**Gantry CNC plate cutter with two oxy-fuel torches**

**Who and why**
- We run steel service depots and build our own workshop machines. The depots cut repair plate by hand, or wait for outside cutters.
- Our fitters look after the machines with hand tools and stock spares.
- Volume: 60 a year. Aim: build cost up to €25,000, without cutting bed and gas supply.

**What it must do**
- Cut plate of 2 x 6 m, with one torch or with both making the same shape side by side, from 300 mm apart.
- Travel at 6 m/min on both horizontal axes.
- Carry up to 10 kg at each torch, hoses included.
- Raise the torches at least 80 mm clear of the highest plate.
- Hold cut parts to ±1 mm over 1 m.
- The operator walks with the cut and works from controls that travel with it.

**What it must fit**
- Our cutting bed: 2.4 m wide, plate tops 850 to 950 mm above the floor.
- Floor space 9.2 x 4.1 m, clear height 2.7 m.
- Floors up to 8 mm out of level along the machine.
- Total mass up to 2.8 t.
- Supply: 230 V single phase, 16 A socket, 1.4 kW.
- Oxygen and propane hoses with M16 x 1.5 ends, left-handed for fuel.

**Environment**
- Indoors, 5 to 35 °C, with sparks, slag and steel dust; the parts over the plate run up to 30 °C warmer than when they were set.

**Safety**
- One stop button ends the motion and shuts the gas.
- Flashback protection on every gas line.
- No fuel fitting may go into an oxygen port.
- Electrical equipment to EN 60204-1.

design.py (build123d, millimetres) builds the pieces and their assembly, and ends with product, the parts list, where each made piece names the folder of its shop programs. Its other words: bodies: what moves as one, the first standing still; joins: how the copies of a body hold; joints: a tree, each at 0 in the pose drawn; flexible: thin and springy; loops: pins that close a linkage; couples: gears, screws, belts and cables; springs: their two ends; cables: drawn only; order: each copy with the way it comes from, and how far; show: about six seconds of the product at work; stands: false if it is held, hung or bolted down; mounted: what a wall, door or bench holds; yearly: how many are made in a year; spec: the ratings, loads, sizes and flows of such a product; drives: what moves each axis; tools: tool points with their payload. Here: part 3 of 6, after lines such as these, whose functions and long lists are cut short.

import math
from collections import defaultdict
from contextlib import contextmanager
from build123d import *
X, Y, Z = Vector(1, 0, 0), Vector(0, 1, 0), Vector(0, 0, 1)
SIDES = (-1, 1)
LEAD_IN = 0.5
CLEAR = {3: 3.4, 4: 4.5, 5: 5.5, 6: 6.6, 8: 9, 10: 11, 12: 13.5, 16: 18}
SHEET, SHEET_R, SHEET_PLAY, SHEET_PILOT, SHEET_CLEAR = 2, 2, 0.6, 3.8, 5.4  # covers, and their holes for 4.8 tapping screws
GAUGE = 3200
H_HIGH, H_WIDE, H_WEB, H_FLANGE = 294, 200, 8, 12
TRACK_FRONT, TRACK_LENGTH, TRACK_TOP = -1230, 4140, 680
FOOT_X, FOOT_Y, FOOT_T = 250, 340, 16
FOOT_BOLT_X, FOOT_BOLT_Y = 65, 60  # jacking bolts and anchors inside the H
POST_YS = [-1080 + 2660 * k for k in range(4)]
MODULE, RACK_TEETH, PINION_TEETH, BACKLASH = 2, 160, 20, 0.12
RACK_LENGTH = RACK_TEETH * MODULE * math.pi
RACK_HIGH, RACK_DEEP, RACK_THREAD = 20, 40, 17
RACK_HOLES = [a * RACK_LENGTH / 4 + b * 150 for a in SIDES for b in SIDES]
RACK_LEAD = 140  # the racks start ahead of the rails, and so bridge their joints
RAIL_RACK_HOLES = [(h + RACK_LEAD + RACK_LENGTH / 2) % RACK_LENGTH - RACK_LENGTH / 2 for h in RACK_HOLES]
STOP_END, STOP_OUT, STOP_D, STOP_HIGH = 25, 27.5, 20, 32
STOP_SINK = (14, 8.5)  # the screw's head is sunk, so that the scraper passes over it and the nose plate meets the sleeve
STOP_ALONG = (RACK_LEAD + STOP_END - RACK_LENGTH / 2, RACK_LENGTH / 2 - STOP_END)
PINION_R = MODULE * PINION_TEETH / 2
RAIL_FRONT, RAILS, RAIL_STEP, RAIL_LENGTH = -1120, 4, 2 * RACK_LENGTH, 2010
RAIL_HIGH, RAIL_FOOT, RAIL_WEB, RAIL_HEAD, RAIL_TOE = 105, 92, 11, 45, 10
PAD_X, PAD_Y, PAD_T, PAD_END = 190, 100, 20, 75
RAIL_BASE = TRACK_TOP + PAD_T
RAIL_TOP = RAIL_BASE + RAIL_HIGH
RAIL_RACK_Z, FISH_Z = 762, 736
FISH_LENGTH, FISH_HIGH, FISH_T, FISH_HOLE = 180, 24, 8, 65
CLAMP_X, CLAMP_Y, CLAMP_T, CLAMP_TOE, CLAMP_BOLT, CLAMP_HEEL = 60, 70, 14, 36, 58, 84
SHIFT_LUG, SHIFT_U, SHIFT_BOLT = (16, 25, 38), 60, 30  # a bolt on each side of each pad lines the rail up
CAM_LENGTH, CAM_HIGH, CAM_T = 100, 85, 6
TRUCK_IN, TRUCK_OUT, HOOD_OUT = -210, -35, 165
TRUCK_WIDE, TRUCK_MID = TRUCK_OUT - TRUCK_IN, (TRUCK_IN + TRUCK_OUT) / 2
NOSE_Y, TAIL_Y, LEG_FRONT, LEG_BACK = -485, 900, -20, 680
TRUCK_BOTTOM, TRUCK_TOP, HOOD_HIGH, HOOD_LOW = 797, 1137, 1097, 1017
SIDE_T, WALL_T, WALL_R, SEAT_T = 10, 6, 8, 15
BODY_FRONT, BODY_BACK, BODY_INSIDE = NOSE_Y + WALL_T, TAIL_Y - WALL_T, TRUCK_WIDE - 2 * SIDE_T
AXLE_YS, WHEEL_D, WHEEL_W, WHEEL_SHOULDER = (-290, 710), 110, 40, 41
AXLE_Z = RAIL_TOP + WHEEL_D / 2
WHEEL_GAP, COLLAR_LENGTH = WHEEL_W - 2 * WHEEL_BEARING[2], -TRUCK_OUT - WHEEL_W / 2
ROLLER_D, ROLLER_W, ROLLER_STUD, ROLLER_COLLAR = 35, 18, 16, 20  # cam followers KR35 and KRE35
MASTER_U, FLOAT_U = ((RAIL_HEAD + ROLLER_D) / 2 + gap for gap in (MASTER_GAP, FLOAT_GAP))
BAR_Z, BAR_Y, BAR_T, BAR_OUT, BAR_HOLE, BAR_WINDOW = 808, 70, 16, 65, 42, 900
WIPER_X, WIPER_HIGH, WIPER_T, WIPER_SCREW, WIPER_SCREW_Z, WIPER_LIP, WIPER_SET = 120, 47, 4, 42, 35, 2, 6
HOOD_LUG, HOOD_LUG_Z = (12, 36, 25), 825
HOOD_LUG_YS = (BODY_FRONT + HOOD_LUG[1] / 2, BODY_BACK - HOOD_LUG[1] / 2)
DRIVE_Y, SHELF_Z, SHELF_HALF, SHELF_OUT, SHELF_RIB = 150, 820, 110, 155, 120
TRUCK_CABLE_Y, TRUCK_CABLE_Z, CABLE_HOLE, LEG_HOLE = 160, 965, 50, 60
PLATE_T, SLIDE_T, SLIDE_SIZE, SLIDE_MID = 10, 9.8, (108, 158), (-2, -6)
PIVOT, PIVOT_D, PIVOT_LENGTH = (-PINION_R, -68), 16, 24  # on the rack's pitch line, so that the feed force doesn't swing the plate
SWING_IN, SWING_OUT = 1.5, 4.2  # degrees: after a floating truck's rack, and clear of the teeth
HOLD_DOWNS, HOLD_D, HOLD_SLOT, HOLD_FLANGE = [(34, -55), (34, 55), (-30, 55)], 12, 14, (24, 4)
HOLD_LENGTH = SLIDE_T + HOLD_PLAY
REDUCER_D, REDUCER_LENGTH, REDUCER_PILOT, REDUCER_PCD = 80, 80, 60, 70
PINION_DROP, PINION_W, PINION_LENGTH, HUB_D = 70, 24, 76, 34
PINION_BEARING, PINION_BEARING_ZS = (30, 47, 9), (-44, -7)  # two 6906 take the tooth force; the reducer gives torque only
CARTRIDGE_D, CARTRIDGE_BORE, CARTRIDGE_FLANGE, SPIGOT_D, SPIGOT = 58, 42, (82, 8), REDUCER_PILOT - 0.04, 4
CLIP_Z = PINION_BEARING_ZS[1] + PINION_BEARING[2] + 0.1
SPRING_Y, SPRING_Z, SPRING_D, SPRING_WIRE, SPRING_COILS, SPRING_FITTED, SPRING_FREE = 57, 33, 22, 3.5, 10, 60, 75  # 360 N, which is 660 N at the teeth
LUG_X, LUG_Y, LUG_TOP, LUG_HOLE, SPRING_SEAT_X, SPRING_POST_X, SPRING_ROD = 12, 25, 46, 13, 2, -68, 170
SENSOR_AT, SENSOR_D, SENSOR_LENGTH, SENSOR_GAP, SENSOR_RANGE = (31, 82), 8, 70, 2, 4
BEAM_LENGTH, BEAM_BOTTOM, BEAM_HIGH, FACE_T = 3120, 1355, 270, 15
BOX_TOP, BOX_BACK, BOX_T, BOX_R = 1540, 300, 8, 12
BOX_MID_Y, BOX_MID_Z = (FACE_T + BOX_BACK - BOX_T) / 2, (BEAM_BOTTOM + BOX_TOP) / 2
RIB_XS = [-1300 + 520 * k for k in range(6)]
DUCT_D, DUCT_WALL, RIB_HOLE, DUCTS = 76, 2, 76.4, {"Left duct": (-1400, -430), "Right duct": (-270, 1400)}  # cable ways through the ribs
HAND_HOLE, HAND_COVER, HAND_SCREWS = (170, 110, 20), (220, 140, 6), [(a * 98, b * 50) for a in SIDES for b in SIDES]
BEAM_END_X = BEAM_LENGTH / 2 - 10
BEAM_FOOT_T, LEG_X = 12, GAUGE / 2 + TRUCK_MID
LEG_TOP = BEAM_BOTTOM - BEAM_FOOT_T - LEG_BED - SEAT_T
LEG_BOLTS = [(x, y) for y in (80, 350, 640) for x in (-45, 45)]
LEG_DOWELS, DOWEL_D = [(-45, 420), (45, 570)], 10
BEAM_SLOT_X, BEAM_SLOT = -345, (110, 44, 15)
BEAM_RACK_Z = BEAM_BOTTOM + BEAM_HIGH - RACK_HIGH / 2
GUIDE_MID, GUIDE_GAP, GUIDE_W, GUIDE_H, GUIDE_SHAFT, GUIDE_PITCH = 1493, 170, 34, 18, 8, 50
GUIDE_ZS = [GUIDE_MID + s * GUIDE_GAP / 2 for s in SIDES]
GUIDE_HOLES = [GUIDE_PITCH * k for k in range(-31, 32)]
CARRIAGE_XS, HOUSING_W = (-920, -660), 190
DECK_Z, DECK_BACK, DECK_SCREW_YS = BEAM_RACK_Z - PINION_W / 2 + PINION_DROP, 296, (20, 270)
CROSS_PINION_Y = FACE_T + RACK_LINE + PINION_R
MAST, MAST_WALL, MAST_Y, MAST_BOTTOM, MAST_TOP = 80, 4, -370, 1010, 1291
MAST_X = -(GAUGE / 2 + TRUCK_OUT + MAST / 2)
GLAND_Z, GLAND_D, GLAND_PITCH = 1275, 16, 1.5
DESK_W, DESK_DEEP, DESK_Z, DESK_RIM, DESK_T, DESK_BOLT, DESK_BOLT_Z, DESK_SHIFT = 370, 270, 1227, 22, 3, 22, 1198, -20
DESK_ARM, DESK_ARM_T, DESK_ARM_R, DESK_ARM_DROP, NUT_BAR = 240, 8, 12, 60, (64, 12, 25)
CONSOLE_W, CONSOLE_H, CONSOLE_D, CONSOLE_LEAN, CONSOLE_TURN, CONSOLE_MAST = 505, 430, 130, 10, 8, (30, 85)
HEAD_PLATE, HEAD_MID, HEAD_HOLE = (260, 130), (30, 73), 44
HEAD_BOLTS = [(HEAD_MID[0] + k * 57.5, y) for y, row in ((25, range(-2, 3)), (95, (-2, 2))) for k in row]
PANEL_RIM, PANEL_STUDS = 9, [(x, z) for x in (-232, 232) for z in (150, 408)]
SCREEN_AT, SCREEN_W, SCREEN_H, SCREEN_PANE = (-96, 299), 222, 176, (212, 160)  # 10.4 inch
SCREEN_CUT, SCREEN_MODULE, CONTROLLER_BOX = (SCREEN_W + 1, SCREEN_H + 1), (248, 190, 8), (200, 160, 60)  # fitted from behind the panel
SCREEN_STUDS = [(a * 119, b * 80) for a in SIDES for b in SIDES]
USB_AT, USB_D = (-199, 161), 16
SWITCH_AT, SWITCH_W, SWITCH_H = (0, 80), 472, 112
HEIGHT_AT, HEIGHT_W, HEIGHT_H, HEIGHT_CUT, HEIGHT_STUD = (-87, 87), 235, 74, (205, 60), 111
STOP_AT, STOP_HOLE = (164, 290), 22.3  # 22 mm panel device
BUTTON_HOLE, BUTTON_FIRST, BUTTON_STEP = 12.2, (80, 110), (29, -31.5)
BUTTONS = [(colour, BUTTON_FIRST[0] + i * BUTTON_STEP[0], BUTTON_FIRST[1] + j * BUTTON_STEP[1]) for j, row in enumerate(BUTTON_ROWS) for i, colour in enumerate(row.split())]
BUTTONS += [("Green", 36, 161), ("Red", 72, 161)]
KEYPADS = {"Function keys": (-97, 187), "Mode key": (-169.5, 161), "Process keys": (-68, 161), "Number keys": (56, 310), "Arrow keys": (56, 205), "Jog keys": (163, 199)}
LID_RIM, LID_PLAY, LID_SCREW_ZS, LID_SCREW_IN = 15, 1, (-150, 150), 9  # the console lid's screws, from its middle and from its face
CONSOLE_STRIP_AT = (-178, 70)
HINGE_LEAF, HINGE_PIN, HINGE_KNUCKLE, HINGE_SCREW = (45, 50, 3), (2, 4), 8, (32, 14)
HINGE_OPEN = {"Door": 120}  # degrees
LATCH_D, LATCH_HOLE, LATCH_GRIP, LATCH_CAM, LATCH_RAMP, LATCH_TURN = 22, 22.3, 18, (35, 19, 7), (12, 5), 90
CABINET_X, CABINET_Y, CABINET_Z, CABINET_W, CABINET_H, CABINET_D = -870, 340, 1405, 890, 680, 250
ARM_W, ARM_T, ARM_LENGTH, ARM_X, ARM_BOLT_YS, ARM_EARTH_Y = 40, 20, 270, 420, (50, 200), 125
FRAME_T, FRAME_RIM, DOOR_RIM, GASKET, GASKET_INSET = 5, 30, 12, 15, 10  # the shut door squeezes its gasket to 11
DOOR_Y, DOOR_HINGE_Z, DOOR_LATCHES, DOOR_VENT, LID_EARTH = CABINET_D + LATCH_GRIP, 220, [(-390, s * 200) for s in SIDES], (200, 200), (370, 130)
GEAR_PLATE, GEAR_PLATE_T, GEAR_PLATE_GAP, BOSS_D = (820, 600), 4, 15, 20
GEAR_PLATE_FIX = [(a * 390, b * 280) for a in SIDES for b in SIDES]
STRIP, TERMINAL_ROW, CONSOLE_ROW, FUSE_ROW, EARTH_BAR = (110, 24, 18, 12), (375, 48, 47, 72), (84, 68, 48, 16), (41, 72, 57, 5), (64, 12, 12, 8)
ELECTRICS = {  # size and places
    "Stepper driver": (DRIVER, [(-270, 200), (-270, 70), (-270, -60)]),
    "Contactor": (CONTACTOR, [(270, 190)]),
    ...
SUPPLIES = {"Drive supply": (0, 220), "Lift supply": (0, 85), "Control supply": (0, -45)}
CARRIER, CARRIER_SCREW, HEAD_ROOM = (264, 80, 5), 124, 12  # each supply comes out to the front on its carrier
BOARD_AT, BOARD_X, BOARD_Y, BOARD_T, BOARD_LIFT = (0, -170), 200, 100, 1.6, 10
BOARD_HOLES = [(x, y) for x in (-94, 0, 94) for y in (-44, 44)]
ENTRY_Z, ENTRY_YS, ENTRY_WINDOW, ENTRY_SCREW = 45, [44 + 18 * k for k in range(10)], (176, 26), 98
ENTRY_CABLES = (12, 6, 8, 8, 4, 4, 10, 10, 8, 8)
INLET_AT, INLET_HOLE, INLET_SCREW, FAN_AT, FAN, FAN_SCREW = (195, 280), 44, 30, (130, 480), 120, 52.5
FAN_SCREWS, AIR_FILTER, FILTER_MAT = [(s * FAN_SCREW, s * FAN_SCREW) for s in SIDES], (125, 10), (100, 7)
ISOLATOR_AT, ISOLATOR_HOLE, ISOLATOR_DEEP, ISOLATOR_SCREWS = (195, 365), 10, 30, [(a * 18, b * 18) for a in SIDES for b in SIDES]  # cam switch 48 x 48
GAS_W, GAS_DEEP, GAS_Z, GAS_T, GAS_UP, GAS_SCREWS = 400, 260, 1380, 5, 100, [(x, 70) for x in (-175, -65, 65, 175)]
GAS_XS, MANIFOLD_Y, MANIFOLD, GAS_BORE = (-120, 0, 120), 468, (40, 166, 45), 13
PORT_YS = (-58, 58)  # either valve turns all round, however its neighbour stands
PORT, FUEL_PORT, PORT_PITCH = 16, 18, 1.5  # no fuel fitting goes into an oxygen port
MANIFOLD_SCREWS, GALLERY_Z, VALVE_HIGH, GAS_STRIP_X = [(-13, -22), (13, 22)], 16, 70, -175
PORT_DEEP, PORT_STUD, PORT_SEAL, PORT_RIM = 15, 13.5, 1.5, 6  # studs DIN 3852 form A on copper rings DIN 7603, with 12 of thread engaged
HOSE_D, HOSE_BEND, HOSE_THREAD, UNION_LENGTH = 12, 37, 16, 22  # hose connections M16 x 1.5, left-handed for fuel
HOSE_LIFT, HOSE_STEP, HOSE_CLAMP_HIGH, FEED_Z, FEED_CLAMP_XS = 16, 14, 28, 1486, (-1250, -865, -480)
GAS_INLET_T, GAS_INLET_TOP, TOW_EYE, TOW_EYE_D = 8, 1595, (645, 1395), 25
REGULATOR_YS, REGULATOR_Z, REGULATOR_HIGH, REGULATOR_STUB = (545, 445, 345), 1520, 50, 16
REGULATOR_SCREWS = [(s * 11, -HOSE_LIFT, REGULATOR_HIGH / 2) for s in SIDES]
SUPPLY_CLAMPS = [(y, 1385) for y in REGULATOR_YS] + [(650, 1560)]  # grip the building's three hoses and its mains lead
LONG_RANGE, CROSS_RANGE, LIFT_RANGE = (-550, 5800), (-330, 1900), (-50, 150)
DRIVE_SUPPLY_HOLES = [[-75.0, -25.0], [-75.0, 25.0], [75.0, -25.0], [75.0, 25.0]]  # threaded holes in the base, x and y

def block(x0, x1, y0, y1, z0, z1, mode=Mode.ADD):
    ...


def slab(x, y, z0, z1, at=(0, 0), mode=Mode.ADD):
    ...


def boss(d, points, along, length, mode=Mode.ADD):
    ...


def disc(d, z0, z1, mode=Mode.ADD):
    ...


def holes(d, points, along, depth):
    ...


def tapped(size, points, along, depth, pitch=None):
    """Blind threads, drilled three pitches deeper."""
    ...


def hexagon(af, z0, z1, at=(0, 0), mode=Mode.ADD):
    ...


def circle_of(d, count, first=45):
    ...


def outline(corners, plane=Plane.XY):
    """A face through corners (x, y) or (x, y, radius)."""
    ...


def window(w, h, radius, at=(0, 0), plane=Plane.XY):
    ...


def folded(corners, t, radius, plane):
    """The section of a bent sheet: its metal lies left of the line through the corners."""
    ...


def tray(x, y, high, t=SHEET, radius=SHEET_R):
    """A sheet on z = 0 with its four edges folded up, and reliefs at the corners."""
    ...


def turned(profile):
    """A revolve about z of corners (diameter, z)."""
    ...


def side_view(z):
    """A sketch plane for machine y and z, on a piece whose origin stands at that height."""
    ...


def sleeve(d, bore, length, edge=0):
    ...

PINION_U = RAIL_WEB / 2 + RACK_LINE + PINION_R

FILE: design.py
# Doors. A hinge's x = 0 is the side wall and its y = 0 the door's face; a latch stands on that face, with its cam toward +x
def make_hinge_base(kind):
    (long, high, t), (x, y) = HINGE_LEAF, HINGE_PIN
    with BuildPart() as p:
        block(0, t, -long, -0.5, -high / 2, high / 2)
        for s in SIDES:
            block(0, t, -1, y, s * high / 5, s * high / 2)
            boss(HINGE_KNUCKLE, [(x, y, s * high / 5)], s * Z, high / 2 - high / 5)
            with Locations(Pos(x, y) * Rot(0, 0, -HINGE_OPEN[kind])):
                block(-12, 0, t - y, 2 * t - y, s * high / 5, s * high / 2)  # the open leaf stops here
        boss(4, [(x, y, -high / 2)], Z, high)
        holes(SHEET_CLEAR, [(0, -HINGE_SCREW[0], s * HINGE_SCREW[1]) for s in SIDES], X, t)
    return p.part


def make_hinge_leaf():
    (long, high, t), (x, y) = HINGE_LEAF, HINGE_PIN
    half = high / 5 - 0.1
    with BuildPart() as p:
        block(-long, x - HINGE_KNUCKLE / 2 - 0.5, 0, t, -high / 2, high / 2)
        block(-long, x, 0.5, t, -half, half)
        boss(HINGE_KNUCKLE, [(x, y, -half)], Z, 2 * half)
        holes(4.1, [(x, y, -half)], Z, 2 * half)
        holes(SHEET_CLEAR, [(-HINGE_SCREW[0], 0, s * HINGE_SCREW[1]) for s in SIDES], Y, t)
    return p.part


def hinge_screws(hinge):
    """Their places along an edge, from its middle."""
    return [a * hinge + b * HINGE_SCREW[1] for a in SIDES for b in SIDES]


def make_latch_housing():
    with BuildPart() as p:
        turned([(12.1, 0.2 - LATCH_GRIP), (LATCH_D, 0.2 - LATCH_GRIP), (LATCH_D, 0), (28, 0), (28, 4), (12.1, 4)])
    return p.part


def make_latch_knob():
    with BuildPart() as p:
        turned([(0, -LATCH_GRIP), (12, -LATCH_GRIP), (12, 4.1), (26, 4.1), (20, 28, 2), (0, 28)])
        extrude(window(56, 16, 5, (0, 19), Plane.XZ), 4, both=True)
        slab(9, 2, 22, 28, mode=Mode.SUBTRACT)
    return p.part


def make_latch_nut():
    with BuildPart() as p:
        hexagon(27, -SHEET - 5, -SHEET)
        disc(LATCH_D, -SHEET - 5, -SHEET, Mode.SUBTRACT)
    return p.part


def make_latch_cam():
    reach, wide, t = LATCH_CAM
    with BuildPart() as p:
        extrude(window(reach + wide / 2, wide, 4, ((reach - wide / 2) / 2, 0), Plane.XY.offset(-LATCH_GRIP)), -t)
        with BuildSketch(Plane.YZ):  # the ramp draws the door onto its gasket
            with Locations((-wide / 2, -LATCH_GRIP)):
                Polygon((0, 0), (0, -LATCH_RAMP[1]), (LATCH_RAMP[0], 0), align=None)
        extrude(amount=reach, both=True, mode=Mode.SUBTRACT)
        hexagon(10, -LATCH_GRIP - t - 4, -LATCH_GRIP - t)  # its screw, on the knob's square end
    return p.part


# Console
def square_tube(side, wall, length):
    extrude(window(side, side, 2 * wall), length)
    extrude(window(side - 2 * wall, side - 2 * wall, wall), length, mode=Mode.SUBTRACT)


def make_console_post():
    with BuildPart() as p:
        square_tube(MAST, MAST_WALL, MAST_TOP - MAST_BOTTOM + MAST)
        split(bisect_by=Plane(Pos(0, 0, MAST_TOP - MAST_BOTTOM) * Rot(-CONSOLE_LEAN, 0, 0)), keep=Keep.BOTTOM)
        holes(CLEAR[8], [(s * DESK_BOLT, -MAST / 2, DESK_BOLT_Z - MAST_BOTTOM) for s in SIDES], Y, MAST_WALL)
        holes(GLAND_D, [(-MAST / 2, 0, GLAND_Z - MAST_BOTTOM)], X, MAST_WALL)
    return p.part


def make_post_gland():
    with BuildPart() as p:
        turned([(0, -6), (GLAND_D, -6), (GLAND_D, 25, 4), (0, 25)])
        hexagon(20, 0, 4)
        hexagon(20, 10, 20)
    return p.part


def make_head_plate():
    with BuildPart() as p:
        extrude(window(*HEAD_PLATE, 8, HEAD_MID), -WALL_T)
        holes(CLEAR[6], HEAD_BOLTS, -Z, WALL_T)
        holes(HEAD_HOLE, [CONSOLE_MAST], -Z, WALL_T)
    return p.part


def make_nut_bar():
    with BuildPart() as p:
        Box(*NUT_BAR)
        holes(8, [(s * DESK_BOLT, -NUT_BAR[1] / 2, 0) for s in SIDES], Y, NUT_BAR[1])
    return p.part


def make_shelf_arm():
    with BuildPart() as p:
        extrude(folded([(0, -DESK_ARM_DROP), (0, 0), (-DESK_ARM, 0)], DESK_ARM_T, DESK_ARM_R, Plane.YZ), MAST / 2, both=True)
        holes(CLEAR[8], [(s * DESK_BOLT, 0, DESK_BOLT_Z - DESK_Z) for s in SIDES], -Y, DESK_ARM_T)
    return p.part


def make_console_shelf():
    with BuildPart() as p:
        tray(DESK_W, DESK_DEEP, DESK_RIM, DESK_T, DESK_T)
    return p.part


def make_console_case():
    """Its front lies on z = 0, with its top toward -y."""
    mid = CONSOLE_H / 2
    with BuildPart() as p:
        tray(CONSOLE_W, CONSOLE_H, CONSOLE_D)  # the four corner seams are welded shut, but drawn open
        extrude(window(CONSOLE_W - 60, CONSOLE_H - 56, 6), SHEET, mode=Mode.SUBTRACT)
        holes(CLEAR[4], [(x, mid - z) for x, z in PANEL_STUDS], Z, SHEET)
        holes(CLEAR[6], [(x, mid, y) for x, y in HEAD_BOLTS], -Y, SHEET)
        holes(CLEAR[4], [(CONSOLE_STRIP_AT[0] + s * lug(CONSOLE_ROW), mid, CONSOLE_STRIP_AT[1]) for s in SIDES], -Y, SHEET)
        holes(HEAD_HOLE, [(CONSOLE_MAST[0], mid, CONSOLE_MAST[1])], -Y, SHEET)
        holes(SHEET_CLEAR, [(-CONSOLE_W / 2, z, CONSOLE_D - LID_SCREW_IN) for z in LID_SCREW_ZS], X, CONSOLE_W)
    return p.part


def make_console_lid():
    with BuildPart() as p:
        tray(CONSOLE_W - 2 * SHEET - SHEET_PLAY, CONSOLE_H - 2 * (SHEET + LID_PLAY), LID_RIM)
        holes(SHEET_PILOT, [(-CONSOLE_W / 2, z, LID_SCREW_IN) for z in LID_SCREW_ZS], X, CONSOLE_W)
        with BuildSketch():
            with GridLocations(100, 14, 3, 4):
                SlotOverall(80, 5)
        extrude(amount=SHEET, mode=Mode.SUBTRACT)
    return p.part


def make_console_panel():
    with BuildPart() as p:
        extrude(window(CONSOLE_W - 2 * PANEL_RIM, CONSOLE_H - 2 * PANEL_RIM, 3, (0, CONSOLE_H / 2)), SHEET)
        for size, at in ((SCREEN_CUT, SCREEN_AT), (HEIGHT_CUT, HEIGHT_AT), *[((14, 6), at) for at in KEYPADS.values()]):
            extrude(window(*size, 1, at), SHEET, mode=Mode.SUBTRACT)
        holes(4, PANEL_STUDS, Z, SHEET)
        holes(4, [(SCREEN_AT[0] + x, SCREEN_AT[1] + y) for x, y in SCREEN_STUDS], Z, SHEET)
        holes(CLEAR[4], [(HEIGHT_AT[0] + s * HEIGHT_STUD, HEIGHT_AT[1]) for s in SIDES], Z, SHEET)
        holes(BUTTON_HOLE, [at[1:] for at in BUTTONS], Z, SHEET)
        holes(STOP_HOLE, [STOP_AT], Z, SHEET)
        holes(USB_D + 0.3, [USB_AT], Z, SHEET)
    return p.part


def make_switch_frame():
    with BuildPart() as p:
        with BuildSketch():
            RectangleRounded(SWITCH_W, SWITCH_H, 3)
            RectangleRounded(SWITCH_W - 10, SWITCH_H - 10, 1, mode=Mode.SUBTRACT)
        extrude(amount=SHEET)
    return p.part


def make_controller():
    with BuildPart() as p:
        extrude(window(SCREEN_W, SCREEN_H, 3, plane=Plane.XY.offset(-SHEET)), SHEET + 5)
        slab(SCREEN_PANE[0] + 1, SCREEN_PANE[1] + 1, 3, 5, mode=Mode.SUBTRACT)
        slab(*SCREEN_MODULE[:2], -SHEET - SCREEN_MODULE[2], -SHEET)
        slab(*CONTROLLER_BOX[:2], -CONTROLLER_BOX[2], -SHEET)
        holes(CLEAR[4], SCREEN_STUDS, -Z, SHEET + SCREEN_MODULE[2])
    return p.part


def make_usb_socket():
    with BuildPart() as p:
        extrude(window(22, 18, 6), 2)
        disc(USB_D, -22, 0)
        slab(12.5, 5.1, -8, 2, mode=Mode.SUBTRACT)  # USB type A
    return p.part


def make_height_controller():
    with BuildPart() as p:
        extrude(window(HEIGHT_W, HEIGHT_H, 4), 3)
        slab(HEIGHT_CUT[0] - 2, HEIGHT_CUT[1] - 2, -45, 0)
        boss(4, [(s * HEIGHT_STUD, 0) for s in SIDES], -Z, 10)
    return p.part


def make_height_knobs():
    with BuildPart() as p:
        slab(102, 3, 0, 0.4)
        with GridLocations(34, 0, 4, 1):
            Cone(8, 6.5, 14, align=(Align.CENTER, Align.CENTER, Align.MIN))
    return p.part


def make_keys(columns, rows, step, size, cross=False, plug=True):
    """A self-adhesive membrane keypad, with its tail's plug behind."""
    spots = [((i - (columns - 1) / 2) * step, (j - (rows - 1) / 2) * step) for i in range(columns) for j in range(rows) if not cross or (i + j) % 2]
    with BuildPart() as p:
        for y in {0} if cross else {y for _, y in spots if columns > 1}:
            slab((columns - 1) * step, 3, 0, 0.4, (0, y))
        if rows > 1:
            slab(3, (rows - 1) * step, 0, 0.4)
        for at in spots:
            extrude(window(*size, 3, at), 2)
        if plug:
            slab(10, 3, -5, 0)
    return p.part


def make_push_button():
    with BuildPart() as p:
        turned([(0, -22), (10, -22), (10, -12), (12, -12), (12, 0), (19, 0), (19, 3), (15, 4), (15, 7, 2), (0, 7)])
    return p.part


# Cabinet
SUPPLY_SCREWS = [(x + a, y + b) for x, y in SUPPLIES.values() for a, b in DRIVE_SUPPLY_HOLES]


def lug(size):
    """From a unit's middle to its fixing holes."""
    return size[0] / 2 + 7


def make_cabinet_arm():
    with BuildPart() as p:
        block(-ARM_W / 2, ARM_W / 2, 0, ARM_LENGTH, -ARM_T, 0)
        holes(8, [(0, CABINET_Y - BOX_BACK + y) for y in ARM_BOLT_YS], -Z, ARM_T)
        tapped(4, [(0, CABINET_Y - BOX_BACK + ARM_EARTH_Y)], -Z, 8)
    return p.part


def make_cabinet_shell():
    with BuildPart() as p:
        extrude(folded([(CABINET_D, CABINET_H), (0, CABINET_H), (0, 0), (CABINET_D, 0)], SHEET, SHEET_R, Plane.YZ), CABINET_W / 2 - SHEET, both=True)
        holes(CLEAR[8], [(s * ARM_X, y) for s in SIDES for y in ARM_BOLT_YS], Z, SHEET)
        holes(CLEAR[4], [(ARM_X, ARM_EARTH_Y)], Z, SHEET)
    return p.part


def cabinet_side():
    extrude(outline([(0, 0, SHEET + SHEET_R), (CABINET_D, 0), (CABINET_D, CABINET_H), (0, CABINET_H, SHEET + SHEET_R)]), SHEET)


def vent(at):
    """Slots and screw holes under an air filter."""
    holes(CLEAR[4], [(at[0] + x, at[1] + y) for x, y in FAN_SCREWS], Z, SHEET)
    for k in range(-4, 5):
        extrude(window(90, 6, 2, (at[0], at[1] + 10 * k)), SHEET, mode=Mode.SUBTRACT)


def make_cabinet_fan_side():
    with BuildPart() as p:
        cabinet_side()
        holes(INLET_HOLE, [INLET_AT], Z, SHEET)
        holes(SHEET_PILOT, [(INLET_AT[0] + s * INLET_SCREW, INLET_AT[1]) for s in SIDES], Z, SHEET)
        holes(ISOLATOR_HOLE, [ISOLATOR_AT], Z, SHEET)
        holes(CLEAR[4], [(ISOLATOR_AT[0] + x, ISOLATOR_AT[1] + y) for x, y in ISOLATOR_SCREWS], Z, SHEET)
        vent(FAN_AT)
    return p.part


def make_cabinet_entry_side():
    with BuildPart() as p:
        cabinet_side()
        extrude(window(*ENTRY_WINDOW, 4, (CABINET_D / 2, ENTRY_Z)), SHEET, mode=Mode.SUBTRACT)
        holes(SHEET_PILOT, [(CABINET_D / 2 + s * ENTRY_SCREW, ENTRY_Z) for s in SIDES], Z, SHEET)
        holes(SHEET_PILOT, [(DOOR_Y - HINGE_SCREW[0], CABINET_H / 2 + z) for z in hinge_screws(DOOR_HINGE_Z)], Z, SHEET)
    return p.part


def make_door_frame():
    with BuildPart() as p:
        slab(CABINET_W, CABINET_H, 0, FRAME_T)
        extrude(window(CABINET_W - 2 * FRAME_RIM, CABINET_H - 2 * FRAME_RIM, 5), FRAME_T, mode=Mode.SUBTRACT)
    return p.part


def make_cabinet_lid():
    with BuildPart() as p:
        tray(CABINET_W - LID_PLAY, CABINET_H, DOOR_RIM)
        holes(SHEET_PILOT, [(CABINET_W / 2 - HINGE_SCREW[0], y) for y in hinge_screws(DOOR_HINGE_Z)], Z, SHEET)
        holes(LATCH_HOLE, DOOR_LATCHES, Z, SHEET)
        holes(CLEAR[4], [LID_EARTH], Z, SHEET)
        vent(DOOR_VENT)
    return p.part


def make_door_gasket():
    x, y = CABINET_W - 2 * GASKET_INSET, CABINET_H - 2 * GASKET_INSET
    with BuildPart() as p:
        slab(x, y, 0, GASKET)
        slab(x - 2 * GASKET, y - 2 * GASKET, 0, GASKET, mode=Mode.SUBTRACT)
    return p.part


def make_air_filter():
    (side, high), (mat, t) = AIR_FILTER, FILTER_MAT
    with BuildPart() as p:
        extrude(window(side, side, 6), high)
        extrude(window(mat, mat, 12), t, mode=Mode.SUBTRACT)
        for k in range(-4, 5):
            slab(7, 88, t, high, (10 * k, 0), Mode.SUBTRACT)
        holes(CLEAR[4], FAN_SCREWS, Z, high)
    return p.part


def make_filter_mat():
    side, t = FILTER_MAT
    with BuildPart() as p:
        extrude(window(side, side, 12), t)
    return p.part


def make_main_switch():
    with BuildPart() as p:
        extrude(window(43, 43, 3, plane=Plane.XY.offset(-SHEET)), -ISOLATOR_DEEP)
        holes(4, ISOLATOR_SCREWS, -Z, 13)
        disc(6.1, -12, 0, Mode.SUBTRACT)
    return p.part


def make_main_switch_plate():
    with BuildPart() as p:
        extrude(window(48, 48, 3), 5)
        holes(CLEAR[4], ISOLATOR_SCREWS, Z, 5)
        disc(6.1, 0, 5, Mode.SUBTRACT)
    return p.part


def make_main_switch_knob():
    with BuildPart() as p:
        turned([(0, -11.9), (6, -11.9), (6, 5.1), (34, 5.1), (32, 11), (0, 11)])
        extrude(window(9, 36, 3, plane=Plane.XY.offset(11)), 16)
        holes(6, [(-5, 10, 20)], X, 10)  # for a padlock
    return p.part


def make_plate_boss():
    return sleeve(BOSS_D, 6, GEAR_PLATE_GAP, LEAD_IN)


def make_mounting_plate():
    with BuildPart() as p:
        extrude(window(*GEAR_PLATE, 5), -GEAR_PLATE_T)
        holes(CLEAR[6], GEAR_PLATE_FIX, -Z, GEAR_PLATE_T)
        holes(HEAD_ROOM, SUPPLY_SCREWS, -Z, GEAR_PLATE_T)
        holes(4, [(x + s * CARRIER_SCREW, y) for x, y in SUPPLIES.values() for s in SIDES], -Z, GEAR_PLATE_T)
        holes(4, [(x + s * lug(size), y) for size, spots in ELECTRICS.values() for x, y in spots for s in SIDES], -Z, GEAR_PLATE_T)
        holes(3, [(BOARD_AT[0] + x, BOARD_AT[1] + y) for x, y in BOARD_HOLES], -Z, GEAR_PLATE_T)
    return p.part


def make_supply_carrier():
    with BuildPart() as p:
        extrude(window(*CARRIER), GEAR_PLATE_T)
        holes(CLEAR[4], [*DRIVE_SUPPLY_HOLES, *((s * CARRIER_SCREW, 0) for s in SIDES)], Z, GEAR_PLATE_T)
    return p.part


def make_unit(size, fins=0):
    """An electrical unit on a base with two lugs, with a row of terminals along its lower edge."""
    x, y, z, terminals = size
    with BuildPart() as p:
        slab(x, y, 0, z)
        slab(2 * lug(size) + 12, min(y, 40), 0, 2)
        holes(CLEAR[4], [(s * lug(size), 0) for s in SIDES], Z, 2)
        holes(4, [((k + 0.5) * x / terminals - x / 2, 5 - y / 2, z) for k in range(terminals)], -Z, 3)
        for k in range(fins):
            slab(4, y - 36, z - 8, z, ((k + 0.5) * x / fins - x / 2, 10), Mode.SUBTRACT)
    return p.part


def make_relay_board():
    with BuildPart() as p:
        slab(BOARD_X, BOARD_Y, 0, BOARD_T)
        holes(3.2, BOARD_HOLES, Z, BOARD_T)
    return p.part


def make_board_standoff():
    with BuildPart() as p:
        hexagon(5.5, 0, BOARD_LIFT)
        disc(3, -6, 0)
        disc(3, BOARD_LIFT - 7, BOARD_LIFT, Mode.SUBTRACT)
    return p.part


def make_earth_tag():
    with BuildPart() as p:
        disc(9, 0, 1)
        block(0, 16, -2.5, 2.5, 0, 1)
        block(8, 18, -2.5, 2.5, 0, 5)
        disc(4.3, 0, 1, Mode.SUBTRACT)
    return p.part

def make_entry_plate():
    with BuildPart() as p:
        extrude(window(2 * ENTRY_SCREW + 16, ENTRY_WINDOW[1] + 16, 5), 6)
        holes(SHEET_CLEAR, [(s * ENTRY_SCREW, 0) for s in SIDES], Z, 6)
        for y, d in zip(ENTRY_YS, ENTRY_CABLES):
            holes(d + 0.2, [(y - CABINET_D / 2, 0)], Z, 6)
    return p.part


def make_mains_inlet():
    with BuildPart() as p:
        extrude(window(2 * INLET_SCREW + 14, 56, 5), 4)
        disc(INLET_HOLE - 1, -25, 40)
        disc(INLET_HOLE - 6, 8, 40, Mode.SUBTRACT)
        boss(5, [(x, y, 8) for x, y in circle_of(17.5, 3, 90)], Z, 24)
        holes(SHEET_CLEAR, [(s * INLET_SCREW, 0) for s in SIDES], Z, 4)
    return p.part


def make_fan():
    with BuildPart() as p:
        extrude(window(FAN, FAN, 6), 25)
        disc(FAN - 5, 0, 25, Mode.SUBTRACT)
        disc(45, 0, 24)
        slab(FAN - 2, 6, 0, 3)
        slab(6, FAN - 2, 0, 3)
        with PolarLocations(37, 7), Locations(Pos(0, 0, 14) * Rot(35, 0, 0)):
            Box(36, 24, 1.5)
        holes(4, FAN_SCREWS, Z, 25)
    return p.part


# Gas
def make_gas_tray():
    with BuildPart() as p:
        extrude(folded([(0, GAS_UP), (0, -GAS_T), (GAS_DEEP, -GAS_T)], GAS_T, GAS_T, Plane.YZ), GAS_W / 2, both=True)
        holes(CLEAR[6], [(x, 0, z) for x, z in GAS_SCREWS], Y, GAS_T)
        holes(5, [(at + x, MANIFOLD_Y - BOX_BACK + y) for at in GAS_XS for x, y in MANIFOLD_SCREWS], -Z, GAS_T)
        holes(4, [(GAS_STRIP_X, MANIFOLD_Y - BOX_BACK + s * lug(STRIP)) for s in SIDES], -Z, GAS_T)
    return p.part


def manifold(port):
    x, y, z = MANIFOLD
    with BuildPart() as p:
        slab(x, y, 0, z)
        tapped(port, [(0, -y / 2, GALLERY_Z)], Y, PORT_DEEP, PORT_PITCH)
        holes(GAS_BORE, [(0, -y / 2, GALLERY_Z)], Y, y / 2 + PORT_YS[1] + 5)
        tapped(port, [(0, at, z) for at in PORT_YS], -Z, PORT_DEEP, PORT_PITCH)
        holes(7, [(0, at, z) for at in PORT_YS], -Z, z - GALLERY_Z)
        holes(CLEAR[5], MANIFOLD_SCREWS, Z, z)
    return p.part


def make_manifold():
    return manifold(PORT)


def make_fuel_manifold():
    return manifold(FUEL_PORT)


def make_gas_valve(port):
    with BuildPart() as p:
        disc(port, -PORT_STUD, 0)
        hexagon(port + PORT_RIM, 0, 50)
        disc(10, 50, VALVE_HIGH)
        boss(14, [(0, 0, 25)], X, 20)
        block(16, 52, -15, 15, 8, 42)
        disc(6, -PORT_STUD, VALVE_HIGH, Mode.SUBTRACT)
    return p.part


def make_hose_union(port):
    with BuildPart() as p:
        disc(port, -PORT_STUD, 0)
        hexagon(port + PORT_RIM, 0, 8)
        disc(HOSE_THREAD, 8, UNION_LENGTH)
        disc(6, -PORT_STUD, UNION_LENGTH, Mode.SUBTRACT)
    return p.part


def clamp_screw(hoses):
    """From a hose clamp's middle to its screws."""
    return hoses * HOSE_STEP / 2 + 6


def make_hose_clamp(hoses):
    """The hoses run along x; its two halves are drawn as one"""
    with BuildPart() as p:
        extrude(window(24, 2 * clamp_screw(hoses) + 12, 3), HOSE_CLAMP_HIGH)
        holes(HOSE_D, [(-12, (k - (hoses - 1) / 2) * HOSE_STEP, HOSE_LIFT) for k in range(hoses)], X, 24)
        holes(CLEAR[5], [(0, s * clamp_screw(hoses)) for s in SIDES], Z, HOSE_CLAMP_HIGH)
    return p.part


def make_gas_inlet_plate():
    spots = lambda points: [(0, y, z - BEAM_BOTTOM) for y, z in points]
    corners = [(BOX_BACK, BEAM_BOTTOM), (LEG_BACK, BEAM_BOTTOM), (LEG_BACK, GAS_INLET_TOP, 10), (BOX_BACK, GAS_INLET_TOP, 10)]
    with BuildPart() as p:
        extrude(outline(corners, side_view(BEAM_BOTTOM)), GAS_INLET_T, dir=X)
        holes(CLEAR[6], spots((y + a, REGULATOR_Z + z) for y in REGULATOR_YS for a, _, z in REGULATOR_SCREWS), X, GAS_INLET_T)
        holes(5, spots((y + s * clamp_screw(1), z) for y, z in SUPPLY_CLAMPS for s in SIDES), X, GAS_INLET_T)
        holes(TOW_EYE_D, spots([TOW_EYE]), X, GAS_INLET_T)
    return p.part


def make_regulator():
    mid = REGULATOR_HIGH / 2
    with BuildPart() as p:
        slab(36, 2 * HOSE_LIFT, 0, REGULATOR_HIGH)
        disc(HOSE_THREAD, -REGULATOR_STUB, REGULATOR_HIGH + REGULATOR_STUB)
        boss(34, [(0, HOSE_LIFT, mid)], Y, 30)
        boss(42, [(0, 45, mid)], Y, 22)
        boss(12, [(18, 5, mid)], X, 14)
        boss(50, [(47, -4, mid)], Y, 26)  # gauge
        disc(6, -REGULATOR_STUB, REGULATOR_HIGH + REGULATOR_STUB, Mode.SUBTRACT)
        holes(6, REGULATOR_SCREWS, Y, 10)
    return p.part


def make_inlet_arrestor():
    """Hangs by its swivel nut on a regulator's inlet."""
    with BuildPart() as p:
        turned([(0, -74), (HOSE_THREAD, -74), (HOSE_THREAD, -60), (22, -60), (22, -8), (12, -8), (12, 0), (0, 0)])
        hexagon(19, -4, 12)
        disc(HOSE_THREAD, 0, 12, Mode.SUBTRACT)
        disc(6, -74, 0, Mode.SUBTRACT)
    return p.part


# Standard parts
FLATS = {3: 5.5, 4: 7, 5: 8, 6: 10, 8: 13, 10: 16, 12: 18, 16: 24}


def make_cap_screw(d, length):
    head, key = {3: (5.5, 2.5), 4: (7, 3), 5: (8.5, 4), 6: (10, 5), 8: (13, 6), 12: (18, 10)}[d]
    with BuildPart() as p:
        turned([(0, -length), (d, -length), (d, 0), (head, 0), (head, d), (0, d)])
        hexagon(key, d / 2, d, mode=Mode.SUBTRACT)
    return p.part


def make_button_screw(d, length):
    head, high, key = {4: (7.6, 2.2, 2.5), 4.8: (9.1, 4, 3), 5: (9.5, 2.75, 3), 6: (10.5, 3.3, 4), 8: (14, 4.4, 5)}[d]
    with BuildPart() as p:
        turned([(0, -length), (d, -length), (d, 0), (head, 0), (head, high, 0.75 * high), (0, high)])
        hexagon(key, high / 3, high, mode=Mode.SUBTRACT)
    return p.part


def make_sunk_screw(d, length):
    with BuildPart() as p:
        turned([(0, -length), (d, -length), (d, -0.62 * d), (2.24 * d, 0), (0, 0)])
        hexagon(0.6 * d, -d / 2, 0, mode=Mode.SUBTRACT)
    return p.part


def make_set_screw(d, length):
    with BuildPart() as p:
        turned([(0, -length), (0.7 * d, -length), (d, 0.15 * d - length), (d, 0), (0, 0)])
        hexagon(d / 2, -d / 2, 0, mode=Mode.SUBTRACT)
    return p.part


def make_bolt(d, length):
    with BuildPart() as p:
        disc(d, -length, 0)
        hexagon(FLATS[d], 0, {5: 3.5, 6: 4, 8: 5.3, 10: 6.4, 12: 7.5, 16: 10}[d])
    return p.part


def make_stud(d, low, high):
    with BuildPart() as p:
        disc(d, low, high)
    return p.part


def make_nut(d, high):
    with BuildPart() as p:
        hexagon(FLATS[d], 0, high)
        disc(d, 0, high, Mode.SUBTRACT)
    return p.part


def make_lock_nut(d, body, high):
    with BuildPart() as p:
        hexagon(FLATS[d], 0, body)
        turned([(0, body), (0.94 * FLATS[d], body), (0.8 * FLATS[d], high), (0, high)])
        disc(d, 0, high, Mode.SUBTRACT)
    return p.part


def make_grommet(hole, t):
    with BuildPart() as p:
        turned([(hole - 6, -2), (hole + 3, -2), (hole + 3, 0), (hole, 0), (hole, t), (hole + 3, t), (hole + 3, t + 2), (hole - 6, t + 2)])
    return p.part


def make_edge_trim():
    w, h, r = BEAM_SLOT
    with BuildPart() as p:
        extrude(window(w, h, r), BOX_T)
        for z in (-2, BOX_T):
            extrude(window(w + 3, h + 3, r + 1.5, plane=Plane.XY.offset(z)), 2)
        extrude(window(w - 6, h - 6, r - 3), 2 * BOX_T, both=True, mode=Mode.SUBTRACT)
    return p.part


def make_clinch_nut():
    with BuildPart() as p:
        turned([(6, -0.9), (8.75, -0.9), (8.75, 0), (11, 0), (11, 4), (6, 4)])
    return p.part


def make_inner_ring(bore, d, width):
    with BuildPart() as p:
        rim = bore + 0.32 * (d - bore)
        turned([(bore + 1, 0), (rim, 0), (rim, width), (bore + 1, width), (bore, width - 0.5), (bore, 0.5)])
    return p.part


def make_outer_ring(bore, d, width):
    return sleeve(d, bore + 0.32 * (d - bore) + 0.1, width, 0.5)


# Screws of drives, lifts, carriages, rollers and scrapers are set with thread locker, for which no join is listed
# Where each copy sits, the body that carries it, its joins, and its step in the order of assembly
places, bodies, joins, order, joints, couples, loops, springs, cables, drives, tools = defaultdict(list), defaultdict(list), *([] for _ in range(9))
benches = [order]
HAND = {-1: "left", 1: "right"}


def at(point, z=Z, x=None):
    return Location(Plane(point, x_dir=x, z_dir=z))


def spot(frame, *point):
    return (frame * Pos(*point)).position


def aim(frame, way):
    return spot(frame, *way) - frame.position


def add(piece, body, place):
    places[piece].append(place)
    bodies[body].append(f"{piece}-{len(places[piece])}")
    return bodies[body][-1]


def step(names, way, travel):
    benches[-1].append({"put": list(names), "from": way, "travel": travel})
    return names


def put(piece, body, place, way=Z, travel=100, **joined):
    """One copy, or a list of copies that don't touch; joined names the copies that each is welded, pressed or glued to."""
    names = step([add(piece, body, p) for p in (place if isinstance(place, list) else [place])], way, travel)
    joins.extend([name, other, how] for how, others in joined.items() for other in others for name in names)
    return names if isinstance(place, list) else names[0]


def fasten(piece, body, frame, points, out=Z, travel=30, **joined):
    """Screws, nuts or washers that seat at the points and come from the side out."""
    return put(piece, body, [frame * at(p, out) for p in points], aim(frame, out), travel, **joined)


@contextmanager
def group(name, way=Z, travel=100, **moves):
    benches.append([])
    yield
    steps = benches.pop()
    benches[-1].append({"group": name, "steps": steps})
    benches[-1].append({"put": [f"@{name}"], **(moves or {"from": way, "travel": travel})})


def joint(name, kind, on, moves, frame, axis=Z, **more):
    joints.append({"name": name, "type": kind, "on": on, "moves": moves, "at": frame.position, "axis": aim(frame, axis), **more})


def bearing(name, inner_body, outer_body, place, housing):
    rings = step([add(f"{name} inner ring", inner_body, place), add(f"{name} outer ring", outer_body, place)], aim(place, Z), 25)
    joins.append([rings[1], housing, "press"])
    return rings[0]


def sensor(body, frame, tip, seat, way=Z):
    """A limit sensor whose face lies at tip, locked by a nut at seat."""
    fasten("Limit sensor", body, frame, [tip], way, SENSOR_LENGTH)
    fasten("Thin nut M8x1", body, frame, [seat], way, 25)


def drive_frame(s):
    return at((s * (GAUGE / 2 + PINION_U), DRIVE_Y, SHELF_Z), Z, s * X)


def build_track(s):
    x, out = s * GAUGE / 2, s * X
    posts = []
    for y in POST_YS:
        here = Pos(x, y, FOOT_T)
        foot = put("Foot plate", "track", Pos(x, y, 0))
        web = put("Post web", "track", here, weld=[foot])
        posts.append([put("Post flange", "track", here * Pos(0, k * (H_HIGH - H_FLANGE) / 2), k * Y, weld=[foot, web]) for k in SIDES])
        fasten("Floor anchor", "track", here, [(k * FOOT_BOLT_X, -k * FOOT_BOLT_Y, -FOOT_T) for k in SIDES])
        fasten("Nut M16", "track", here, [(a * FOOT_BOLT_X, b * FOOT_BOLT_Y) for a in SIDES for b in SIDES], travel=50)
        fasten("Bolt M16x40", "track", here, [(k * FOOT_BOLT_X, k * FOOT_BOLT_Y, 40 - FOOT_T) for k in SIDES], travel=40)
    lows, webs, tops = [], [], []
    for k in range(2):
        here = Pos(x, TRACK_FRONT + (k + 0.5) * TRACK_LENGTH, TRACK_TOP - H_HIGH)
        lows.append(put("Track flange", "track", here, weld=posts[2 * k] + posts[2 * k + 1] + lows))
        webs.append(put("Track web", "track", here * Pos(0, 0, H_FLANGE), weld=lows[-1:] + webs))
        tops.append(put("Track flange", "track", here * Pos(0, 0, H_HIGH - H_FLANGE), weld=webs[-1:] + tops))
    under = lambda y: [tops[y > TRACK_FRONT + TRACK_LENGTH]]
    pad_ys = [RAIL_FRONT + min(max(k * RACK_LENGTH, PAD_END), RAILS * RAIL_STEP - PAD_END) for k in range(2 * RAILS + 1)]
    ahead = (PAD_Y + SHIFT_LUG[1]) / 2
    for y in pad_ys:
        pad = put("Rail pad", "track", Pos(x, y, TRACK_TOP), weld=under(y))
        put("Shift lug", "track", [Pos(x + k * SHIFT_U, y - ahead, TRACK_TOP) for k in SIDES], weld=[pad, *under(y)])
    put("Rail", "track", [Pos(x, RAIL_FRONT + (k + 0.5) * RAIL_STEP, RAIL_BASE) for k in range(RAILS)])
    frame = Pos(x, 0, 0)
    rack_ys = [RAIL_FRONT + (k + 0.5) * RACK_LENGTH - RACK_LEAD for k in range(2 * RAILS)]
    racks = [put("Rail rack", "track", frame * at((s * RAIL_WEB / 2, y, RAIL_RACK_Z), -s * Z, Y), out) for y in rack_ys]
    fasten("Button screw M8x25", "track", frame, [(-s * RAIL_WEB / 2, y + h, RAIL_RACK_Z) for y in rack_ys for h in RAIL_RACK_HOLES if y + h > RAIL_FRONT], -out)
    seams = [RAIL_FRONT + k * RAIL_STEP for k in range(1, RAILS)]
    for k in SIDES:
        put("Fishplate", "track", [frame * Pos(k * (RAIL_WEB + FISH_T) / 2, y, FISH_Z) for y in seams], k * X)
    for piece, k in (("Bolt M10x40", -s), ("Nut M10", s)):
        fasten(piece, "track", frame, [(k * (RAIL_WEB / 2 + FISH_T), y + h * FISH_HOLE, FISH_Z) for y in seams for h in SIDES], k * X, 45)
    toe = RAIL_BASE + RAIL_TOE
    for k in SIDES:
        fasten("Bolt M10x30", "track", frame, [(k * (RAIL_FOOT / 2 + SHIFT_BOLT), y - ahead, RAIL_BASE + RAIL_TOE / 2) for y in pad_ys], k * X)
        put("Rail clamp", "track", [frame * at((k * CLAMP_BOLT, y, toe), Z, k * X) for y in pad_ys], k * X)
    fasten("Set screw M10x25", "track", frame, [(k * CLAMP_HEEL, y, RAIL_BASE + 25) for y in pad_ys for k in SIDES])
    fasten("Bolt M12x40", "track", frame, [(k * CLAMP_BOLT, y, toe + CLAMP_T) for y in pad_ys for k in SIDES], travel=45)
    stops = [(s * (RAIL_WEB / 2 + STOP_OUT), y, RAIL_RACK_Z + RACK_HIGH / 2) for y in (rack_ys[0] + STOP_ALONG[0], rack_ys[-1] + STOP_ALONG[1])]
    fasten("Stop sleeve", "track", frame, stops)
    fasten("Cap screw M8x40", "track", frame * Pos(0, 0, STOP_HIGH - STOP_SINK[1]), stops, travel=55)
    eye = spot(drive_frame(s), *SENSOR_AT)
    for k, end in zip(SIDES, LONG_RANGE):
        if k < 0 or s > 0:  # each truck homes on its own front cam, which squares the gantry; the right sensor alone means the rear end
            put("Switch cam", "track", Pos(eye.X, eye.Y + end + k * CAM_LENGTH / 2, TRACK_TOP), weld=under(end))
    return racks


def build_drive(name, axis, body, base, frame, rack, from_gap, sense):
    """A geared stepper on its sprung plate. from_gap: how far the pinion stands from a gap of the rack, along the frame's y."""
    slide, wheel = f"{name} slide", f"{name} pinion"
    top = frame * Pos(0, 0, SLIDE_T)
    turn = Rot(0, 0, math.degrees(from_gap / PINION_R) % (360 / PINION_TEETH) - 180 / PINION_TEETH)
    fasten("Pivot pin", body, frame, [(*PIVOT, -PLATE_T)], press=[base])
    with group(f"{name} drive", travel=130):
        plate = put("Slide plate", slide, frame)
        put("Spring lug", slide, frame * Pos(SPRING_SEAT_X - LUG_X / 2, SPRING_Y, SPRING_Z), weld=[plate])
        reducer, _, shaft = step([add("Drive reducer", slide, top), add("Drive motor", slide, top), add("Drive shaft", wheel, top * turn)], Z, 80)
        with group(f"{name} cartridge", -Z, 50):
            housing = put("Pinion housing", slide, frame)
            low, high = PINION_BEARING_ZS
            rings = [bearing("Pinion bearing", wheel, slide, frame * seat, housing) for seat in (at((0, 0, low + PINION_BEARING[2]), -Z), Pos(0, 0, high))]
            pinion = put("Pinion", wheel, frame * turn * Pos(0, 0, -PINION_DROP), -Z, 55, press=rings)
            put("Shaft circlip", wheel, frame * turn * Pos(0, 0, CLIP_Z), Z, 15)
        fasten("Cap screw M6x30", slide, frame * Pos(0, 0, -CARTRIDGE_FLANGE[1]), circle_of(REDUCER_PCD, 4), -Z, 35)
    fasten("Hold-down bush", body, frame, HOLD_DOWNS)
    fasten("Cap screw M6x25", body, frame * Pos(0, 0, HOLD_LENGTH + HOLD_FLANGE[1]), HOLD_DOWNS)
    # The rod stands in the fixed post and passes freely through the plate's lug. The spring goes on slack and the nuts wind it up; only the teeth stop the plate.
    line = frame * at((SPRING_SEAT_X, SPRING_Y, SPRING_Z), X)
    fasten("Spring rod", body, line, [(0, 0, SPRING_POST_X - LUG_X / 2 - SPRING_SEAT_X + SPRING_ROD)], travel=90)
    spring = put("Mesh spring", body, line, aim(line, Z))
    fasten("Large washer M8", body, line, [(0, 0, SPRING_FITTED)], travel=40)
    for k in range(2):
        fasten("Nut M8", body, line, [(0, 0, SPRING_FITTED + 2 + 6.8 * k)], travel=40)
    joint(slide, "hinge", body, slide, frame * Pos(*PIVOT, SLIDE_T / 2), -Z, range=[0, SWING_OUT])
    joint(wheel, "hinge", slide, wheel, top)
    springs.append({"copy": spring, "from": [body, spot(line, 0, 0, SPRING_FITTED)], "to": [slide, line.position]})
    # The pinion runs on all racks of its row; only the one that it stands at is named
    couples.append({"follows": wheel, "drive": axis, "ratio": sense * math.degrees(1 / PINION_R), "between": [pinion, rack]})
    return [reducer, shaft]


def build_wheel(name, frame):
    out = aim(frame, Z)
    with group(name, out, 260):
        wheel = put("Wheel", name, frame)
        inner = bearing("Wheel bearing", "gantry", name, frame * at((0, 0, -WHEEL_GAP / 2), -Z), wheel)
        put("Wheel spacer", "gantry", frame * Pos(0, 0, -WHEEL_GAP / 2), out)
        outer = bearing("Wheel bearing", "gantry", name, frame * Pos(0, 0, WHEEL_GAP / 2), wheel)
        put("Axle", "gantry", frame * at((0, 0, WHEEL_W / 2), -Z), out, 260, press=[inner, outer])
        put("Axle collar", "gantry", frame * Pos(0, 0, TRUCK_OUT), -out, 220)
    fasten("Washer M16", "gantry", frame, [(0, 0, TRUCK_IN)], -Z)
    fasten("Axle nut", "gantry", frame, [(0, 0, TRUCK_IN - 3)], -Z)
    joint(name, "hinge", "gantry", name, frame)


MAST_HEAD = Pos(MAST_X, MAST_Y, MAST_TOP) * Rot(-CONSOLE_LEAN, 0, 0)
CONSOLE = MAST_HEAD * Rot(0, 0, CONSOLE_TURN) * Pos(-CONSOLE_MAST[0], -CONSOLE_MAST[1], WALL_T)
ENDS = (("front", BODY_FRONT, -1), ("rear", BODY_BACK, 1))


def build_truck(s):
    frame, out = Pos(s * GAUGE / 2, 0, 0), s * X
    bar_piece, roller_u = ("Roller bar", MASTER_U) if s < 0 else ("Float bar", FLOAT_U)
    with group(f"{HAND[s]} truck"):
        inner = put("Truck inner side", "gantry", frame * Pos(s * (TRUCK_IN + SIDE_T / 2), 0, TRUCK_BOTTOM))
        put("Axle tube", "gantry", [frame * at((s * (TRUCK_IN + SIDE_T), y, AXLE_Z), out) for y in AXLE_YS], out, weld=[inner])
        decks = [put(piece, "gantry", frame * Pos(s * TRUCK_MID, y, TRUCK_TOP), out, weld=[inner]) for piece, y in (("Front deck", LEG_FRONT), ("Rear deck", LEG_BACK))]
        outer = put("Truck outer side", "gantry", frame * Pos(s * (TRUCK_OUT - SIDE_T / 2), 0, TRUCK_BOTTOM), out, weld=decks)
        put("Beam seat", "gantry", Pos(s * LEG_X, 0, LEG_TOP), weld=[inner, outer, *decks])
        bars = [frame * at((0, y - k * BAR_HOLE, BAR_Z + BAR_T / 2), -s * k * Z, out) for _, y, k in ENDS]
        put(bar_piece, "gantry", bars, -Z, weld=[inner, outer])
        for (_, y, k), deck in zip(ENDS, decks):
            plate = put("Nose plate", "gantry", frame * at((0, y + k * WALL_T / 2, RAIL_TOP), Z, out), k * Y, weld=[inner, outer, deck])
            put("Hood lug", "gantry", frame * Pos(s * (HOOD_OUT - SHEET - HOOD_LUG[0] / 2), HOOD_LUG_YS[k > 0], HOOD_LUG_Z), out, weld=[plate])
        shelf = put("Drive shelf", "gantry", drive_frame(s), out, weld=[outer])
        put("Shelf rib", "gantry", [drive_frame(s) * Pos(TRUCK_OUT - PINION_U, k * (SHELF_HALF - 10)) for k in SIDES], weld=[outer, shelf])
        put("Spring post", "gantry", drive_frame(s) * Pos(SPRING_POST_X, SPRING_Y, SPRING_Z), weld=[shelf])
        if s < 0:
            post = put("Console post", "gantry", Pos(MAST_X, MAST_Y, MAST_BOTTOM), out, weld=[outer])
            put("Nut bar", "gantry", Pos(MAST_X, MAST_Y - MAST / 2 + MAST_WALL + NUT_BAR[1] / 2, DESK_BOLT_Z), travel=130, weld=[post])
            put("Head plate", "gantry", CONSOLE, weld=[post])
        fasten("Truck grommet", "gantry", frame, [(s * (TRUCK_OUT - SIDE_T), y, TRUCK_CABLE_Z) for y in (MAST_Y, TRUCK_CABLE_Y)[s > 0:]], out)
        for (end, y, k), axle_y in zip(ENDS, AXLE_YS):
            build_wheel(f"{HAND[s]} {end} wheel", frame * at((0, axle_y, AXLE_Z), out))
            for kind, u in (("Side", roller_u), ("Eccentric", -roller_u)):
                name, here = f"{HAND[s]} {end} {kind.lower()} roller", frame * Pos(s * u, y - k * BAR_HOLE, BAR_Z)
                step([add(f"{kind} roller stud", "gantry", here), add(f"{kind} roller", name, here * Pos(0, 0, -ROLLER_W - 1))], -Z, 40)
                fasten("Thin nut M16x1.5", "gantry", here, [(0, 0, BAR_T)], travel=20)
                joint(name, "hinge", "gantry", name, here * Pos(0, 0, -ROLLER_W / 2))
            nose = frame * at((0, y + k * WALL_T, RAIL_TOP), k * Y, -k * X)
            put("Scraper", "gantry", nose, k * Y)
            put("Scraper plate", "gantry", nose * Pos(0, 0, WIPER_T), k * Y)
            fasten("Button screw M6x16", "gantry", nose, [(h * WIPER_SCREW, WIPER_SCREW_Z, 2 * WIPER_T) for h in SIDES])
    return shelf


DECKS = {s: at((x, CROSS_PINION_Y, DECK_Z), Z, Y) for s, x in zip(SIDES, CARRIAGE_XS)}
CROSS_DRIVE, FLOOR = DECKS[1], Pos(0, 0, 0)


def build_beam():
    seats = list(zip(SIDES, ("Beam seat-1", "Beam seat-2")))
    for s, seat in seats:
        put("Leg bed", "gantry", Pos(s * LEG_X, 0, LEG_TOP + SEAT_T), glue=[seat])
    with group("beam", travel=60):
        floor = put("Beam floor", "gantry", Pos(0, 0, BEAM_BOTTOM))
        face = put("Beam face", "gantry", Pos(0, 0, BEAM_BOTTOM), -Y, weld=[floor])
        ribs = put("Beam rib", "gantry", [Pos(x, BOX_MID_Y, BOX_MID_Z) for x in RIB_XS], weld=[floor, face])
        for s, (piece, (start, end)) in zip(SIDES, DUCTS.items()):
            put(piece, "gantry", at((start, BOX_MID_Y, BOX_MID_Z), X), s * X, end - start, weld=[rib for rib, x in zip(ribs, RIB_XS) if start < x < end])
        shell = put("Beam shell", "gantry", Pos(0, 0, BOX_TOP), Y, 300, weld=[floor, face])
        for s in SIDES:
            put("Beam end", "gantry", Pos(s * BEAM_END_X, BOX_MID_Y, BOX_MID_Z), s * X, weld=[floor, face, shell])
            foot = put("Beam foot", "gantry", Pos(s * LEG_X, 0, BEAM_BOTTOM - BEAM_FOOT_T), -Z, weld=[floor, face])
            put("Beam gusset", "gantry", at((s * LEG_X, BOX_BACK, BEAM_BOTTOM), Z, Y), weld=[foot, shell])
            if s < 0:
                put("Gas inlet plate", "gantry", Pos(-BEAM_LENGTH / 2, 0, BEAM_BOTTOM), weld=[foot, shell])
        put("Cabinet arm", "gantry", [Pos(CABINET_X + s * ARM_X, BOX_BACK, CABINET_Z) for s in SIDES], Y, weld=[shell])
        for s, end in zip(SIDES, CROSS_RANGE):  # each carriage's own sensor guards its end of the beam, at any spacing of the torches
            eye = spot(DECKS[s], *SENSOR_AT)
            put("Switch cam", "gantry", at((eye.X + end + s * CAM_LENGTH / 2, eye.Y, BOX_TOP), Z, Y), weld=[shell])
        fasten("Beam grommet", "gantry", FLOOR, [(s * LEG_X, TRUCK_CABLE_Y, BEAM_BOTTOM + BOX_T) for s in SIDES], -Z)
    legs = lambda spots, z: [(s * LEG_X + x, y, z) for s in SIDES for x, y in spots]
    for s, seat in seats:  # seat and foot are reamed as one once the beam is square, here each alone
        fasten("Dowel", "gantry", Pos(s * LEG_X, 0, LEG_TOP), LEG_DOWELS, travel=40, press=[seat])
    put("Edge trim", "gantry", at((BEAM_SLOT_X, BOX_BACK - BOX_T, BOX_MID_Z), Y, X), Y, 30)
    fasten("Bolt M12x40", "gantry", FLOOR, legs(LEG_BOLTS[:2], BEAM_BOTTOM + BOX_T), travel=230)
    fasten("Bolt M12x30", "gantry", FLOOR, legs(LEG_BOLTS[2:], BEAM_BOTTOM), travel=40)
    for s in SIDES:  # the cables to each truck part at plugs behind this cover
        cover = at((s * (BEAM_END_X + WALL_T / 2), BOX_MID_Y, BOX_MID_Z), s * X, Y)
        put("Hand cover", "gantry", cover, s * X)
        fasten("Button screw M5x10", "gantry", cover * Pos(0, 0, SHEET), HAND_SCREWS)
    put("Guide bed", "gantry", [at((0, 0, z), -Y, X) for z in GUIDE_ZS], -Y, 20, glue=[face])
    put("Guide rail", "gantry", [at((0, 0, z), -Y, X) for z in GUIDE_ZS], -Y, 60)
    fasten("Guide screw", "gantry", FLOOR, [(x, 5.5 - GUIDE_H, z) for z in GUIDE_ZS for x in GUIDE_HOLES[::2]], -Y, 35)
    racks = [put("Beam rack", "gantry", Pos(k * RACK_LENGTH, FACE_T, BEAM_RACK_Z)) for k in (-1, 0, 1)]
    fasten("Button screw M8x30", "gantry", FLOOR, [(k * RACK_LENGTH + x, 0, BEAM_RACK_Z) for k in (-1, 0, 1) for x in RACK_HOLES], -Y, 35)
    return racks
